Home mechanics and small garages need pliers that loosen a spin-on oil filter when it will no longer turn by hand. The filter is a thin steel can, often oily and set among pipes, and there is seldom room for a second hand. The pliers should close round the can, stay clamped when the hand relaxes, serve as the wrench that turns it, and come off again with the same hand. One tool should suit the common range of car filters, and its setting should not drift between jobs. The old filter is thrown away, so marks on it don't matter. The tool will live among engine oil, solvents and damp.

We are a hand-tool maker. We have machining, heat treatment, plating, presses, a forge, moulding, welding and brazing, cold heading and an assembly line. Suppliers cover castings, wire goods, standard fasteners, rubber and packaging.

| Target or limit | Value |
|---|---|
| Filter diameter | 60 to 100 mm |
| Loosening torque, oily can | 30 N m |
| Hand force to lock | 200 N at most |
| Finger force to release | 70 N at most |
| Gap left between the handles when locked on these filters | 4 mm at least |
| Overall length, at any setting | 310 mm at most |
| Thickness, to pass between pipes | 20 mm at most |
| Mass | 0.5 kg at most |
| Volume | 50,000 a year |
| Factory cost, aim | 6 euros |

**Design reasoning**

**What 30 N m asks of the grip**

Two pads that press with force F on a can of diameter D hold a torque of friction × F × D. At 1.2 kN, 30 N m needs a friction of 0.25 on a 100 mm can and 0.42 on a 60 mm one. Oily smooth steel gives perhaps 0.1 to 0.15, so the pads need teeth. The can is scrap, so they may dent it. The hand sits about 155 mm from the filter's centre and swings the tool with 30 / 0.155 = 194 N.

**Getting 1.2 kN from a 200 N hand**

Plain pliers come first to mind. With handles as long as 310 mm allows, the hand is about 160 mm behind the pivot and the pads work on a 70 mm arm: 200 × 160 / 70 = 460 N. That is too little, and the hand must keep squeezing while it swings.

A toggle solves both. The moving jaw turns on the fixed handle, the moving handle is pinned to the jaw's root, and a link runs from that handle to a thrust point at the rear. The handle's two pivots are 27.5 mm apart and the link is 63.9 mm long. With the toggle 10 degrees from straight, 200 N at 90 mm gives 200 × 90 / (27.5 × sin 10°) = 3.8 kN. How far the jaws and can give decides where the force peaks; I estimate 3.1 to 4 kN, still to be tested. At mid setting the upper figure gives 4,000 × 27 / 70 = 1.5 kN at the pads.

The toggle stops 3 degrees past straight, which puts its middle pivot 27.5 × 63.9 × sin 3° / 91.4 = 1.0 mm beyond the line of thrust. The clamp force then holds it shut.

**Fitting every can**

A stepped pivot is cheap, but five steps over 40 mm of diameter are 10 mm apart, while the clamped can gives only a millimetre or two. An M8 x 1.25 screw behind the link adjusts without steps, and its thread holds itself under load. Between jobs only light friction holds the setting, which needs testing. One millimetre of screw changes the can size by about 2.3 mm, so 60 to 100 mm needs some 17 mm. I allow 30 mm, which covers cans of 46 to 115 mm and still leaves 10 mm of thread engaged.

**Jaws with two groups of teeth each**

The jaws are drop forged from 42CrMo4 and hardened to about 50 HRC. Their arms are 6.8 and 6.6 mm thick and their pads 13 mm wide. Each pad has two raised groups of teeth, their tips about 1.3 mm above the stretch between them. A can is more sharply curved than the pad, so on the fixed jaw one of middling size bridges that recess and bears on both groups. A small can settles on the line between the two pads' centres. With the tooth tips on arcs of about 65 mm, a 60 mm can holds those centres 65 + 65 − 60 = 70 mm apart, which puts its contact on the moving jaw at 307 degrees of the pad's arc. A rear group of six teeth would end at 301 degrees, 65 × 6 × π / 180 = 6.8 mm short, and the can could slide behind it. That group therefore has ten teeth and ends at 311 degrees, 4.5 mm beyond the contact. On the fixed jaw the same can touches at 116 degrees, so it bears on the rear group alone, which runs from 111 to 123.5 degrees. The forging parts along its middle plane with 5 degrees of draft; holes and teeth are cut afterwards.

The fixed jaw's tang lies between the handle's cheeks on two rivets 25.2 mm apart. The front one carries 1,500 × 83 / 25.2 = 4.9 kN. Over two 5.2 mm sections that is about 116 MPa.

**Light handles, and a closed barrel in an open channel**

Solid handles of this outline would take about 0.35 kg of the 0.5 kg before any jaw is added. Both handles are therefore pressed channels of 2 mm 16MnCr5, which forms soft and is case-hardened afterwards.

The fixed handle must also guide the link's tail and carry the thread. Closing its own sheet round the rear would trap the forming mandrel: the 8.8 mm bore lies between a 7 mm gap at the cheeks and a 6.8 mm tapping hole. A barrel turned and milled from bar would work, but the 6 euro aim rules against it. I curl the barrel from 2 mm strip and copper braze it into the channel over 42 mm. At 4 kN the joint sees 4,000 / (π × 5.4 × 42) = 5.6 MPa. The barrel's slot is 4.6 mm wide at the bore. The 4 mm link passes through, and an 8 mm cross pin in its tail cannot.

**The toggle rivet**

The link bears on the middle of this rivet, between walls 11.4 mm apart centre to centre. The moment is 4,000 × (11.4 / 4 − 4 / 8) = 9.4 N m. A 6 mm rivet would reach 443 MPa, above the yield of soft 23MnB4. A 7 mm one sees 279 MPa. A 2.5 mm spacer each side keeps the C45 link within 0.2 mm of the middle.

The other pivots have 6 mm rivets, with 4 mm at the lever. All the pivot rivets are shouldered, so setting the second head cannot pinch the joint. The tang rivets are plain and swell to fill their holes.

**Letting go with a finger**

Pulling the handles apart would need a second hand. Instead, a 1.2 mm sheet lever lies in the moving handle with its nose under a lobe on the link. The nose is also the locking stop. At 4 kN the lobe presses with 4,000 × 1.0 / 30 = 133 N, 12.6 mm from the lever's pivot. A finger 50 mm behind needs 133 × 12.6 / 50 = 34 N before friction. The lever's raised tip then throws the toggle open, and a spring draws the jaw back.

**Bought parts and processes**

The only catalogue part is the keeper pin, a 2 x 8 spring pin to ISO 8752. The spring is coiled from 0.8 mm stainless wire. The link is blanked and drilled; the screw, spacers and rivets are cold formed. Hard parts are plated last, and the soft rivets are zinc plated before they are set. Over their plating, the link and the pivot rivets are to get a bonded dry-film lubricant before assembly; their finishes in the model don't include it yet.

**Order of assembly**

1. Braze the barrel into the fixed handle, tap it, then harden and plate the two together.
2. Rivet in the fixed jaw and hook the spring on the handle's tab.
3. Join link, keeper pin, spacers, moving handle and release lever as one group.
4. Feed the link's tail up into the channel and back into the barrel.
5. Bring in the moving jaw, hooking the spring in its eye, and set its two pivot rivets.
6. Run in the screw.

**Check against the brief**

| Target | Verdict |
|---|---|
| Filters of 60 to 100 mm | Met: it shuts on all of them, with both jaws' teeth on the can |
| 30 N m, oily | To be tested, above all at 60 mm, where the teeth must do the work of a friction of 0.42 at 1.2 kN |
| 200 N to lock | To be tested; estimated clamp 1.2 to 1.5 kN |
| 70 N to release | To be tested with the dry film, after a wash in solvent: about 60 N oiled, but a miss with dry pivots, at up to 190 N |
| 4 mm between handles | Met: 5.9 mm or more along the grips. Beside the toggle rivet it falls to 3.7 mm only with the jaw tips shut, below the filter range |
| Length 310 mm | Met: 245 mm with the tips shut, 275 mm at the widest setting |
| Thickness 20 mm | Met: 17.9 mm over the toggle rivet's heads |
| Mass 0.5 kg | Met: about 0.4 kg |
| 50,000 a year | Met in the choice of processes: formed pieces, with cutting kept to holes, teeth and a thread |
| 6 euros | Not costed, which must be done before release; pressed handles, the curled barrel and shared rivets serve it |

The smallest filters ask most of the teeth. A 60 mm can must be tested at 30 N m, for a slip would throw the hand against a pipe. The tool can't be released until this test and the next are passed.

Solvents will wash the oil out of the joints, so the link and the pivot rivets need the dry-film lubricant. It must be tested against the 70 N after a wash in solvent, and it adds a coating step to the cost. Resistance to damp isn't shown either: plating hardly reaches into the barrel, and the keeper pin has only oil on it. The pin must become stainless, and the barrel needs a rust test.

One place is overloaded and another has little in reserve. The toggle rivet's 279 MPa is over my allowance of 270, and a solid can with the full swing on top could bring it to about 360. It must grow to 8 mm, with its heads, the link's eye, the spacers and the handle's holes to suit; that cuts the two figures to 187 and about 240 MPa. The fixed handle reaches an estimated 540 MPa beside the spring tab, against 570 allowed. The fixed jaw's neck has more, at an estimated 650 against 870. All three need testing. The screw has no end stop and can be run right out. It must get one before release, such as a tip spread inside the barrel's bore before the link goes in. That would take a millimetre or two off the 30 mm of travel, which the filter range can spare.

design.py (build123d, millimetres) builds the pieces and their assembly, and ends with product, the parts list, where each made piece names the folder of its shop programs. Its other words: bodies: what moves as one, the first standing still; joins: how the copies of a body hold; joints: a tree, each at 0 in the pose drawn; after: joints that move first; holds_by: the pair that keeps a setting, or hand, or load; flexible: thin and springy; stops: copies that meet at the end of a range; loops: pins that close a linkage; springs: their two ends; order: each copy with the way it comes from, and how far; show: about six seconds of the product at work; stands: false if it is held, hung or bolted down; set: formed after fitting; yearly: how many are made in a year; spec: the ratings, loads, sizes and flows of such a product.

FILE: design.py
import math
from collections import namedtuple

from build123d import *


# The tool lies on its side, open. Plan sizes run from the main pivot; outlines are corners (x, y, radius).
A, B, C = Vector(0, 0), Vector(2.5, -27), Vector(27.5, -38.5)  # main, handle and toggle pivots
AXIS = 2.5  # y of the screw
D = Vector(76.5, AXIS)  # centre of the link's tail
TANG_RIVETS = [Vector(-10.5, 13.4), Vector(14, 7.5)]
GAP, SHEET = 7, 2  # room between the cheeks, and both handles' walls
CHEEK_R, HANDLE_R, GRIP_R = GAP / 2 + SHEET, 6.7, 7.5  # half widths

# Rivets, as set. A pivot's shoulder seats on the far wall, so that it can't pinch the joint; a tang rivet swells to fill its holes
Rivet = namedtuple("Rivet", "wire body tail head grip")
DOME, PLAY = 0.25, 0.2  # a head's height in head diameters; play round a rivet as it goes in
TANG_RIVET, PIVOT_RIVET = Rivet(5, 5 + PLAY, 5 + PLAY, 9, 2 * CHEEK_R), Rivet(6, 6, 5, 9, 2 * CHEEK_R)
TOGGLE_RIVET = Rivet(7, 7, 6, 9, 2 * HANDLE_R)  # thicker, for the narrow link bears on the middle of its span
LEVER_RIVET = Rivet(4, 4, 3, 6, 2 * HANDLE_R)
HOLE, TANG_HOLE, TOGGLE_HOLE, LEVER_HOLE = [rivet.wire + PLAY for rivet in (PIVOT_RIVET, TANG_RIVET, TOGGLE_RIVET, LEVER_RIVET)]
SEAT, TOGGLE_SEAT, LEVER_SEAT = [(rivet.tail + PLAY, rivet.wire + PLAY) for rivet in (PIVOT_RIVET, TOGGLE_RIVET, LEVER_RIVET)]  # far wall, near wall

# Jaws: an arm, a pad on an arc (from, to in degrees), two groups of teeth (first angle, count), holes (place, size)
PAD_WIDTH, DRAFT, JAW_EDGE = 13, 5, 1
LAND_R, ROOT_R, PAD, TOOTH_STEP = 64.4, 66.3, 4.6, 2.5
SPRING_EYE, EYE_D = Vector(1.5, -14), 4
BOSS_ROOM = 7.4  # from A to the tang's notch: it and the moving jaw's boss stay as forged, and pass with 1 mm
HOOK_SEAT, HOOK_WEB = Vector(5, -12.7), 2.6  # the jaw is thinned behind the eye to fit the coiler's hook
Jaw = namedtuple("Jaw", "thickness centre pad teeth holes arm")
FIXED_JAW = Jaw(GAP - PLAY, Vector(-44, -52.3), (110, 153), [(111, 6), (141, 5)], [(at, TANG_HOLE) for at in TANG_RIVETS],
                [(-46, 28.4, 62), (-87.5, 12, 76), (-106, -13, 12), (-105, -22.5, 1.6), (-92, -2.5, 45), (-70, 10.2, 34), (-38, 17.3, 48),
                 (-15, 0, 1.8), (-4, BOSS_ROOM, 12), (5.5, BOSS_ROOM, 7), (9.5, 0.5, 4), (21, 1.5, 5), (20, 13.2, 4), (-16, 19.4, 20)])  # tang
MOVING_JAW = Jaw(GAP - 2 * PLAY, Vector(-75.5, -3.7), (267, 312), [(268.5, 5), (288.5, 10)], [(A, HOLE), (B, HOLE), (SPRING_EYE, EYE_D)],
                 [(-13.5, -9, 8), (-11, -27, 40), (-26, -52.3, 42), (-50, -67.3, 50), (-66, -71.2, 30), (-81, -71.2, 1.6), (-70.5, -78, 16),
                  (-48, -73, 80), (-17, -57, 60), (-2.5, -33.3, 3), (8.7, -33.3, 6.2), (8.7, -23.5, 5), (5, -19.5, 3), (6.3, -13, 4),
                  (3.5, -7.5, 3), (6.3, -3, 4), (6, 6, 5.6), (-6, 6, 5.6), (-6.5, -1, 3)])  # boss round A
SPINE, SPINE_R = [Vector(-16, 18.4), Vector(15, 13)], 3.3  # the tang's round back fills the crown of the channel

# Fixed handle, one channel from the cheeks to the neck: rows (x, y of the back, outside radius)
SHOULDER, HANDLE_END, END_R = 107, 112.5, 5.9
CHEEK_ROWS = [(-22, 24.9, CHEEK_R), (19, 17.8, CHEEK_R)]
SHANK_ROWS = [CHEEK_ROWS[-1], (30, 15.7, 6.2), (45, 12.8, 7.2), (57, 11, GRIP_R), (70, AXIS + GRIP_R, GRIP_R)]
REAR_ROWS = [SHANK_ROWS[-1], (HANDLE_END, AXIS + GRIP_R, GRIP_R)]
TAPER_ROWS = [(SHOULDER, AXIS + GRIP_R, GRIP_R), (HANDLE_END, AXIS + END_R, END_R)]
CHEEK_OUTLINE = [(-19.5, 30, 0), (-19.5, 4, 30), (-12, -10.8, 11), (42, -1.8, 120), (64, -3, 100), (SHOULDER, -3, 6),
                 (HANDLE_END, 0, 0), (HANDLE_END, 30, 0)]
CHEEK_HOLES = [(A, *SEAT), *FIXED_JAW.holes]
TAB_ROOT, TAB_LENGTH, TAB_WIDTH, TAB_ANGLE = Vector(44, 13), 8, 3, 50  # lanced spring tab

# Adjusting screw, M8 x 1.25 to ISO 261, 6g after plating; the link's round tail rocks on its flat point
THREAD, PITCH, SCREW_LENGTH, KNOB_D, KNOB_LENGTH, SCREW_EDGE = 8, 1.25, 52, 14, 5.5, 0.6
THREAD_LENGTH = SCREW_LENGTH - 2 * PITCH  # length inside the handle
TAIL_R = 3.8
SCREW_TIP = D + Vector(TAIL_R, 0)

# Barrel: a press can't close the handle's own sheet, so lips and neck are one curled strip, brazed into the channel
MOUTH = Vector(57, AXIS)  # the lips reach further forward than the link's tail can be drawn
TAP_DRILL, BARREL_LENGTH, BORE_D, BORE_DEPTH, SLOT_ANGLE, SLOT_LENGTH = 6.8, 64, 8.8, 53, 63, 54
BARREL_R, BORE_END = TAP_DRILL / 2 + SHEET, BORE_DEPTH + 0.3 * (BORE_D - THREAD)

# Moving handle, from B along its own length: rows (x, y of the floor, outside radius)
HANDLE_ANGLE = -47
EAR_ROWS = [(-8, -14, CHEEK_R), (6.5, -14, CHEEK_R)]
JOGGLE_ROWS = [(6.5, -6, CHEEK_R), (12, -4.2, HANDLE_R)]
GRIP_ROWS = [JOGGLE_ROWS[-1], *[(x, y, HANDLE_R) for x, y in ((30, 0.2), (50, 2.4), (72, 0), (96, -4.2), (120, -9.6))]]
EAR_R, FLOOR_START = 6, 8
EAR_NOTCH = [(FLOOR_START, 2.5, 1), (3.5, -EAR_R, 4), (-EAR_R, -EAR_R, EAR_R - 0.1)]
HANDLE_OUTLINE = [(-EAR_R, 4.5, EAR_R - 0.1), (10, 10.5, 30), (26, 17.1, 30), (52, 15.4, 120), (72, 14.5, 16), (88, 5.3, 60),
                  (118, -4.5, 2), (117, -14, 0), (FLOOR_START, -14, 0), *EAR_NOTCH]
LEVER_PIVOT = Vector(68.5, 10.2)
HANDLE_HOLES = [(Vector(0, 0), *SEAT), ((C - B).rotate(Axis.Z, -HANDLE_ANGLE), *TOGGLE_SEAT), (LEVER_PIVOT, *LEVER_SEAT)]
L = B + LEVER_PIVOT.rotate(Axis.Z, HANDLE_ANGLE)

# Release lever, in the moving handle's sizes. Its nose lies between that handle's floor and the link's lobe: it lifts the lobe
# on a short arm until the toggle is past centre, and then throws it open with its raised tip
LEVER_SHEET, LEVER_R = 1.2, 4.5
LEVER_ROWS = [*[(x, y, LEVER_R) for x, y in ((43, 5.7), (50, 4.9), (58, 4), (72, 3.9), (84, 5), (96, 6.7))], (110, 7.9, 5.6), (126, 8, 8)]
LEVER_OUTLINE = [(44, 0, 0), (44, 11.5, 2), (66, 15, 8), (87, 11.5, 30), (104, 16, 10), (125, 10.2, 0), (125, 0, 0)]
SPOON_PLAN = [(40, -5.6, 0), (124.5, -5.6, 5.5), (124.5, 5.6, 5.5), (40, 5.6, 0)]

# Toggle link, from C toward D: eye, stop lobe, round tail, notch
# The eye's toe lands on the handle's floor when the tool is open
LINK, LINK_LENGTH = 4, (D - C).length
LINK_ANGLE, TAIL_END = Vector(1, 0).get_angle(D - C), LINK_LENGTH + TAIL_R
LINK_OUTLINE = [(-10.6, 2.8, 3), (-4.7, -7.9, 8), (3, -7.9, 8), (16, -5.2, 10), (28.5, -15.4, 3), (38.5, -5.3, 8), (60, -TAIL_R, 30),
                (TAIL_END, -TAIL_R, TAIL_R - 0.1), (TAIL_END, TAIL_R, TAIL_R - 0.1), (60, TAIL_R, 30), (33.5, 5.8, 2), (28.5, 0, 4), (22.5, 6, 2),
                (-2, 5.6, 14)]
SPACER, SPACER_D = 2.5, 10  # one each side of the eye keeps the lobe in line with the lever's nose
# A spring pin to ISO 8752 keeps the tail behind the barrel's lips; as fitted, for it is 2.3 to 2.4 across when free
KEEPER, KEEPER_LENGTH, KEEPER_WALL, KEEPER_SLOT = 2, 8, 0.4, 0.24

# Extension spring, from the jaw's eye to the tab
WIRE, COIL_D, COILS, SPRING_FREE = 0.8, 6, 32, 34.5
HOOK_FRONT, HOOK_REAR = Vector(2.4, -13.5), Vector(49, 9.3)
SPRING_LENGTH = (HOOK_REAR - HOOK_FRONT).length

# Motion
OVER_CENTRE, RELEASE, PRY = 3, 15, 12  # degrees: the toggle past straight, the lever's stroke, and how far that folds the toggle
SCREW_TRAVEL, FILTER_TURN = 30, 11 * 360  # it shuts on cans of 46 to 115 mm, with both jaws' teeth from about 55; the setting for 75
LOCK = (D - C).get_angle(C - B) + OVER_CENTRE
MID = Vector(0, 0, HANDLE_R + DOME * TOGGLE_RIVET.head)  # the middle plane above the bench


def outline(corners):
    with BuildSketch(mode=Mode.PRIVATE) as sketch:
        with BuildLine():
            FilletPolyline([corner[:2] for corner in corners], radius=[corner[2] for corner in corners], close=True)
        make_face()
    return sketch.face()


def bores(holes):
    """Through holes (place, size); a second size opens up the near wall."""
    return [Pos(at) * Solid.make_cylinder(d / 2, 40, Plane.XY.offset(z)) for at, *sizes in holes for d, z in zip(sizes, (-20, 0))]


def forged(face, thickness):
    """A shape that is drafted and rounded both ways from the parting plane."""
    with BuildPart(mode=Mode.PRIVATE) as part:
        extrude(face, thickness / 2, dir=(0, 0, 1))
        draft(part.faces().filter_by(Plane.XY, reverse=True), Plane.XY, DRAFT)
        fillet(part.faces().sort_by(Axis.Z)[-1].edges(), JAW_EDGE)
        mirror(about=Plane.XY)
    return part.part


def forging(jaw):
    """The arm and its pad, which has a raised land for each group of teeth."""
    lands = [(LAND_R, first + 0.3 * TOOTH_STEP, first + (count - 1.3) * TOOTH_STEP) for first, count in jaw.teeth]
    with BuildSketch(mode=Mode.PRIVATE) as pad:
        for radius, start, end in [(ROOT_R, *jaw.pad), *lands]:
            with BuildLine(mode=Mode.PRIVATE):
                arc = CenterArc(jaw.centre, radius + PAD / 2, start, end - start)
            SlotArc(arc, PAD)
    with BuildPart(mode=Mode.PRIVATE) as part:
        add([forged(outline(jaw.arm), jaw.thickness), forged(pad.face(), PAD_WIDTH)])
        if jaw is FIXED_JAW:
            with BuildSketch(mode=Mode.PRIVATE) as spine:
                SlotCenterPoint((SPINE[0] + SPINE[1]) / 2, SPINE[1], 2 * SPINE_R)
                split(bisect_by=Plane(SPINE[0], z_dir=(SPINE[1] - SPINE[0]).rotate(Axis.Z, 90)))
            revolve(spine.face(), Axis(SPINE[0], SPINE[1] - SPINE[0]))
        else:
            with Locations(HOOK_SEAT), Locations(Plane.XY.offset(HOOK_WEB / 2), (-Plane.XY).offset(HOOK_WEB / 2)):
                Cone(2.2, 4.3, 3.5, align=(Align.CENTER, Align.CENTER, Align.MIN), mode=Mode.SUBTRACT)
    return part.part


def tooth_gaps(jaw):
    """The roots of the 90 degree grooves between the teeth, and the angle of the one direction that they are all cut from."""
    angles = [first + (i - 0.5) * TOOTH_STEP for first, count in jaw.teeth for i in range(count + 1)]
    return [jaw.centre + Vector(ROOT_R - 0.1, 0).rotate(Axis.Z, angle) for angle in angles], sum(jaw.pad) / 2


def make_jaw(jaw):
    roots, way = tooth_gaps(jaw)
    with BuildPart() as part:
        add(forging(jaw))
        with BuildSketch(), Locations(*roots):
            Rectangle(4, 4, rotation=way + 135, align=(Align.MIN, Align.MIN))
        extrude(amount=PAD_WIDTH, both=True, mode=Mode.SUBTRACT)
        add(bores(jaw.holes), mode=Mode.SUBTRACT)
    return part.part


def make_fixed_jaw():
    return make_jaw(FIXED_JAW)


def make_moving_jaw():
    return make_jaw(MOVING_JAW)


def trough(rows, rim, wall=0):
    """The body inside a round-bottomed channel that opens toward y = rim, less a wall."""
    side = 1 if rim > rows[0][1] else -1
    sections = []
    for x, crown, radius in rows:
        y, r = crown + side * radius, radius - wall
        with BuildLine(mode=Mode.PRIVATE) as section:
            ThreePointArc((x, y, r), (x, y - side * r, 0), (x, y, -r))
            Polyline((x, y, -r), (x, rim, -r), (x, rim, r), (x, y, r))
        sections.append(section.wire())
    return Solid.make_loft(sections)


def channel(runs, rim, wall):
    with BuildPart(mode=Mode.PRIVATE) as part:
        for rows in runs:
            add(trough(rows, rim) - trough(rows, 1.1 * rim, wall))
    return part.part


def shoulder():
    """What the taper takes off the channel's end."""
    with BuildPart(mode=Mode.PRIVATE) as part:
        with Locations((SHOULDER, 0)):
            Box(HANDLE_END - SHOULDER, 24, 24, align=(Align.MIN, Align.CENTER, Align.CENTER))
        add(trough(TAPER_ROWS, -20), mode=Mode.SUBTRACT)
    return part.part


def make_fixed_handle():
    with BuildPart() as part:
        add(channel([CHEEK_ROWS, SHANK_ROWS, REAR_ROWS], -20, SHEET))
        extrude(outline(CHEEK_OUTLINE), 10, both=True, mode=Mode.INTERSECT)
        add([shoulder(), *bores(CHEEK_HOLES)], mode=Mode.SUBTRACT)
        with Locations(TAB_ROOT):
            Box(TAB_LENGTH, 8, TAB_WIDTH, align=(Align.MIN, Align.CENTER, Align.CENTER), mode=Mode.SUBTRACT)
            Box(TAB_LENGTH, SHEET, TAB_WIDTH, rotation=(0, 0, -TAB_ANGLE), align=(Align.MIN, Align.MAX, Align.CENTER))
    return part.part


def make_barrel():
    with BuildPart() as part:
        with BuildSketch():
            Polygon((0, BARREL_R), (BARREL_LENGTH, BARREL_R), (BARREL_LENGTH, THREAD / 2), (BORE_END, THREAD / 2), (BORE_DEPTH, BORE_D / 2),
                    (0, BORE_D / 2), align=None)
        revolve(axis=Axis.X)
        with BuildSketch(Plane.XY.rotated((-SLOT_ANGLE / 2, 0, 0))):
            Rectangle(SLOT_LENGTH, 2 * BARREL_R, align=(Align.MIN, Align.MAX))
        revolve(axis=Axis.X, revolution_arc=SLOT_ANGLE, mode=Mode.SUBTRACT)
    return part.part


def make_moving_handle():
    with BuildPart() as part:
        add(channel([EAR_ROWS, JOGGLE_ROWS, GRIP_ROWS], 22, SHEET))
        extrude(outline(HANDLE_OUTLINE), 10, both=True, mode=Mode.INTERSECT)
        add(bores(HANDLE_HOLES), mode=Mode.SUBTRACT)
    return part.part


def make_release_lever():
    with BuildPart() as part:
        add(channel([LEVER_ROWS], 20, LEVER_SHEET))
        extrude(outline(LEVER_OUTLINE), 10, both=True, mode=Mode.INTERSECT)
        extrude(Plane.XZ * outline(SPOON_PLAN), 20, both=True, mode=Mode.INTERSECT)
        add(bores([(LEVER_PIVOT, LEVER_HOLE)]), mode=Mode.SUBTRACT)
    return part.part


def make_toggle_link():
    with BuildPart() as part:
        extrude(outline(LINK_OUTLINE), LINK / 2, both=True)
        add(bores([(Vector(0, 0), TOGGLE_HOLE), (Vector(LINK_LENGTH, 0), KEEPER)]), mode=Mode.SUBTRACT)
    return part.part


def make_spacer():
    with BuildPart() as part:
        Cylinder(SPACER_D / 2, SPACER)
        Hole(TOGGLE_HOLE / 2)
    return part.part


def make_adjusting_screw():
    with BuildPart() as part:
        Cylinder(THREAD / 2, SCREW_LENGTH, align=(Align.CENTER, Align.CENTER, Align.MIN))
        chamfer(part.edges().sort_by(Axis.Z)[0], SCREW_EDGE)
        with Locations((0, 0, SCREW_LENGTH)):  # knurled rim
            Cylinder(KNOB_D / 2, KNOB_LENGTH, align=(Align.CENTER, Align.CENTER, Align.MIN))
        fillet([e for e in part.edges().filter_by(GeomType.CIRCLE) if e.center().Z > SCREW_LENGTH - 1], SCREW_EDGE)
    return part.part


def make_spring():
    with BuildPart() as part:
        with BuildSketch():
            Circle(COIL_D / 2)
            Circle(COIL_D / 2 - WIRE, mode=Mode.SUBTRACT)
        extrude(amount=SPRING_LENGTH)
    return part.part


def riveted(rivet):
    """A rivet as set, about the middle of its grip."""
    with BuildPart() as part:
        with BuildSketch(Plane.XZ):
            with BuildLine():
                dome = TangentArc((0, rivet.grip / 2 + DOME * rivet.head), (rivet.head / 2, rivet.grip / 2), tangent=(1, 0))
                Polyline(dome @ 1, (rivet.tail / 2, rivet.grip / 2), (rivet.tail / 2, 0), (0, 0), dome @ 0)
            make_face()
        revolve()
        mirror(about=Plane.XY)
        with Locations((0, 0, SHEET / 2)):
            Cylinder(rivet.body / 2, rivet.grip - SHEET)
    return part.part


def make_tang_rivet():
    return riveted(TANG_RIVET)


def make_pivot_rivet():
    return riveted(PIVOT_RIVET)


def make_toggle_rivet():
    return riveted(TOGGLE_RIVET)


def make_lever_rivet():
    return riveted(LEVER_RIVET)


def make_keeper_pin():
    with BuildPart() as part:
        Cylinder(KEEPER / 2, KEEPER_LENGTH)
        chamfer(part.edges().filter_by(GeomType.CIRCLE), KEEPER_WALL / 2)
        Cylinder(KEEPER / 2 - KEEPER_WALL, KEEPER_LENGTH, mode=Mode.SUBTRACT)
        Box(KEEPER_SLOT, KEEPER, KEEPER_LENGTH, align=(Align.CENTER, Align.MAX, Align.CENTER), mode=Mode.SUBTRACT)
    return part.part


def point(plan):
    return list(plan + MID)


if __name__ == "__main__":
    assembly = Compound(children=[
        Location(MID) * make_fixed_handle(),  # Fixed handle-1
        Location(MOUTH + MID) * make_barrel(),  # Barrel-1
        Location(MID) * make_fixed_jaw(),  # Fixed jaw-1
        Location(MID) * make_moving_jaw(),  # Moving jaw-1
        Location(B + MID, (0, 0, HANDLE_ANGLE)) * make_moving_handle(),  # Moving handle-1
        Location(B + MID, (0, 0, HANDLE_ANGLE)) * make_release_lever(),  # Release lever-1
        Location(C + MID, (0, 0, LINK_ANGLE)) * make_toggle_link(),  # Toggle link-1
        *[Location(C + MID + (0, 0, side * (LINK + SPACER) / 2)) * make_spacer() for side in (-1, 1)],  # Spacer
        Location(D + MID) * make_keeper_pin(),  # Keeper pin-1
        Location(SCREW_TIP + MID, (0, 90, 0)) * make_adjusting_screw(),  # Adjusting screw-1
        Location(Plane(HOOK_FRONT + MID, x_dir=(0, 0, 1), z_dir=HOOK_REAR - HOOK_FRONT)) * make_spring(),  # Spring-1
        *[Location(at + MID) * make_tang_rivet() for at in TANG_RIVETS],  # Tang rivet
        *[Location(at + MID) * make_pivot_rivet() for at in (A, B)],  # Pivot rivet
        Location(C + MID) * make_toggle_rivet(),  # Toggle rivet-1
        Location(L + MID) * make_lever_rivet(),  # Lever rivet-1
    ])

UP, DOWN = [0, 0, 1], [0, 0, -1]
CASE_STEEL, PLATED = "case-hardening steel 16MnCr5", "satin chrome"
RIVET_STEEL, ZINC = "bolt steel 23MnB4", "bright zinc steel"
JAW_STEEL = "alloy steel 42CrMo4"
product = {
    "name": "Locking oil filter pliers, 245 mm",
    "yearly": 50000,
    "pieces": {
        "Fixed handle": {"folder": "fixed_handle", "material": CASE_STEEL, "finish": PLATED},
        "Barrel": {"folder": "barrel", "material": CASE_STEEL, "finish": PLATED,
                   "threads": [{"male": False, "d": THREAD, "pitch": PITCH, "from": [BARREL_LENGTH, 0, 0], "to": [BORE_END, 0, 0]}]},
        "Fixed jaw": {"folder": "fixed_jaw", "material": JAW_STEEL, "finish": PLATED},
        "Moving jaw": {"folder": "moving_jaw", "material": JAW_STEEL, "finish": PLATED},
        "Moving handle": {"folder": "moving_handle", "material": CASE_STEEL, "finish": PLATED},
        "Release lever": {"folder": "release_lever", "material": CASE_STEEL, "finish": PLATED},
        "Toggle link": {"folder": "toggle_link", "material": "steel C45", "finish": PLATED},
        "Spacer": {"folder": "spacer", "material": "cold-heading steel C10C", "finish": ZINC},
        "Adjusting screw": {"folder": "adjusting_screw", "material": "bolt steel 23MnB4", "finish": PLATED,
                            "threads": [{"male": True, "d": THREAD, "pitch": PITCH, "from": [0, 0, 0], "to": [0, 0, THREAD_LENGTH]}]},
        "Spring": {"folder": "spring", "material": "stainless steel 304", "finish": "stainless steel"},
        "Tang rivet": {"folder": "tang_rivet", "material": RIVET_STEEL, "finish": ZINC, "set": True},
        "Pivot rivet": {"folder": "pivot_rivet", "material": RIVET_STEEL, "finish": ZINC, "set": True},
        "Toggle rivet": {"folder": "toggle_rivet", "material": RIVET_STEEL, "finish": ZINC, "set": True},
        "Lever rivet": {"folder": "lever_rivet", "material": RIVET_STEEL, "finish": ZINC, "set": True},
        "Keeper pin": {"bought": "slotted spring pin ISO 8752 2 x 8, heavy duty, 2.82 kN", "material": "spring steel", "finish": "oiled spring steel",
                       "grams": 0.116, "flexible": True},
    },
    "bodies": {
        "frame": ["Fixed handle-1", "Barrel-1", "Fixed jaw-1", "Tang rivet-1", "Tang rivet-2", "Pivot rivet-1", "Spring-1"],
        "jaw": ["Moving jaw-1"],
        "handle": ["Moving handle-1", "Pivot rivet-2", "Toggle rivet-1", "Lever rivet-1", "Spacer-1", "Spacer-2"],
        "link": ["Toggle link-1", "Keeper pin-1"],
        "lever": ["Release lever-1"],
        "screw": ["Adjusting screw-1"],
    },
    "joins": [["Barrel-1", "Fixed handle-1", "braze"],  # copper, in the furnace; the same pass closes the neck's seam
              ["Keeper pin-1", "Toggle link-1", "press"],
              *[[rivet, "Fixed handle-1", "stake"] for rivet in ("Tang rivet-1", "Tang rivet-2", "Pivot rivet-1")],
              *[[rivet, "Fixed jaw-1", "stake"] for rivet in ("Tang rivet-1", "Tang rivet-2")],
              *[[rivet, "Moving handle-1", "stake"] for rivet in ("Pivot rivet-2", "Toggle rivet-1", "Lever rivet-1")]],

    "joints": [
        {"name": "jaw", "type": "hinge", "on": "frame", "moves": "jaw", "at": point(A), "axis": DOWN},
        {"name": "handle", "type": "hinge", "on": "jaw", "moves": "handle", "at": point(B), "axis": UP},
        # The range at the setting as drawn; at the widest ones opening ends sooner, where the handle's floor meets the jaw
        {"name": "squeeze", "type": "hinge", "on": "handle", "moves": "link", "at": point(C), "axis": DOWN, "range": [0, LOCK]},
        {"name": "release", "type": "hinge", "on": "handle", "moves": "lever", "at": point(L), "axis": DOWN, "range": [0, RELEASE], "holds_by": "hand"},
        # The working range, from tips that just meet to the widest filter. The screw has no stop: it turns whenever the tool is
        # unloaded, goes 8 mm further in while that is open, and can be run right out
        {"name": "adjust", "type": "screw", "on": "frame", "moves": "screw", "at": point(SCREW_TIP), "axis": [1, 0, 0], "pitch": PITCH,
         "range": [0, 360 * SCREW_TRAVEL / PITCH], "after": {"squeeze": LOCK}},
    ],
    # An open thrust seat, no closed ball: the spring keeps the tail on the screw's point, and the barrel guides it and its pin
    "loops": [{"between": ["link", "screw"], "at": point(D), "axis": UP, "type": "ball"}],

    "stops": [{"joint": "squeeze", "at": LOCK, "between": ["Toggle link-1", "Release lever-1"]},
              {"joint": "squeeze", "at": 0, "between": ["Toggle link-1", "Moving handle-1"]},
              {"joint": "release", "at": 0, "between": ["Release lever-1", "Moving handle-1"]},
              {"joint": "release", "at": RELEASE, "between": ["Release lever-1", "Moving handle-1"]}],
    "springs": [{"copy": "Spring-1", "from": ["jaw", point(HOOK_FRONT)], "to": ["frame", point(HOOK_REAR)]}],
    "order": [
        {"put": ["Fixed handle-1"]},
        {"put": ["Barrel-1"], "from": [0, -1, 0], "travel": 15},  # brazed, then hardened and plated as one
        {"put": ["Fixed jaw-1"], "from": [0, -1, 0], "travel": 40},
        {"put": ["Tang rivet-1", "Tang rivet-2"], "from": UP, "travel": 20},
        {"put": ["Spring-1"], "from": [0, -1, 0], "travel": 30},  # hooked on the tab
        {"group": "linkage", "steps": [
            {"put": ["Toggle link-1"]},
            {"put": ["Keeper pin-1"], "from": UP, "travel": 12},
            {"put": ["Spacer-1"], "from": DOWN, "travel": 10},
            {"put": ["Spacer-2"], "from": UP, "travel": 10},
            {"put": ["Moving handle-1"], "from": [-1, -1, 0], "travel": 30},
            {"put": ["Toggle rivet-1"], "from": UP, "travel": 20},
            {"put": ["Release lever-1"], "from": [1, 1, 0], "travel": 20},
            {"put": ["Lever rivet-1"], "from": UP, "travel": 20}]},
        {"put": ["@linkage"], "path": [[-21, 0, 0], [0, -25, 0]]},  # the tail goes up into the channel, then back into the barrel
        {"put": ["Moving jaw-1"], "from": [-1, -0.9, 0], "travel": 40},  # the spring is hooked in its eye on the way
        {"put": ["Pivot rivet-1", "Pivot rivet-2"], "from": UP, "travel": 20},
        {"put": ["Adjusting screw-1"], "from": [1, 0, 0], "travel": 45},
    ],
    "show": [
        {"move": {"adjust": FILTER_TURN, "squeeze": 12}, "seconds": 1.2},  # set to the filter
        {"move": {"adjust": FILTER_TURN, "squeeze": LOCK}, "seconds": 1.1},  # squeeze past centre
        {"move": {"adjust": FILTER_TURN, "squeeze": LOCK}, "seconds": 0.5},  # it stays locked
        {"move": {"adjust": FILTER_TURN, "squeeze": LOCK - PRY, "release": RELEASE}, "seconds": 0.6},
        {"move": {"adjust": FILTER_TURN, "squeeze": 12, "release": 0}, "seconds": 0.6},  # the spring opens it
        {"move": {"adjust": 0, "squeeze": 0}, "seconds": 0.9},
        {"move": {"adjust": 0, "squeeze": LOCK}, "seconds": 1},  # the smallest setting
        {"move": {"adjust": 0, "squeeze": LOCK - PRY, "release": RELEASE}, "seconds": 0.4},
        {"move": {"adjust": 0, "squeeze": 0, "release": 0}, "seconds": 0.6},
    ],
    "spec": {"size": [245, None, None], "grams": 410,
             "work": [{"drive": "squeeze", "by": "hand", "out": "jaw", "travel": 28}],
             "loads": [{"joint": "squeeze", "newtons": 200}, {"joint": "release", "newtons": 70}]},  # a hand's full force, a finger's
    "stands": False,
}
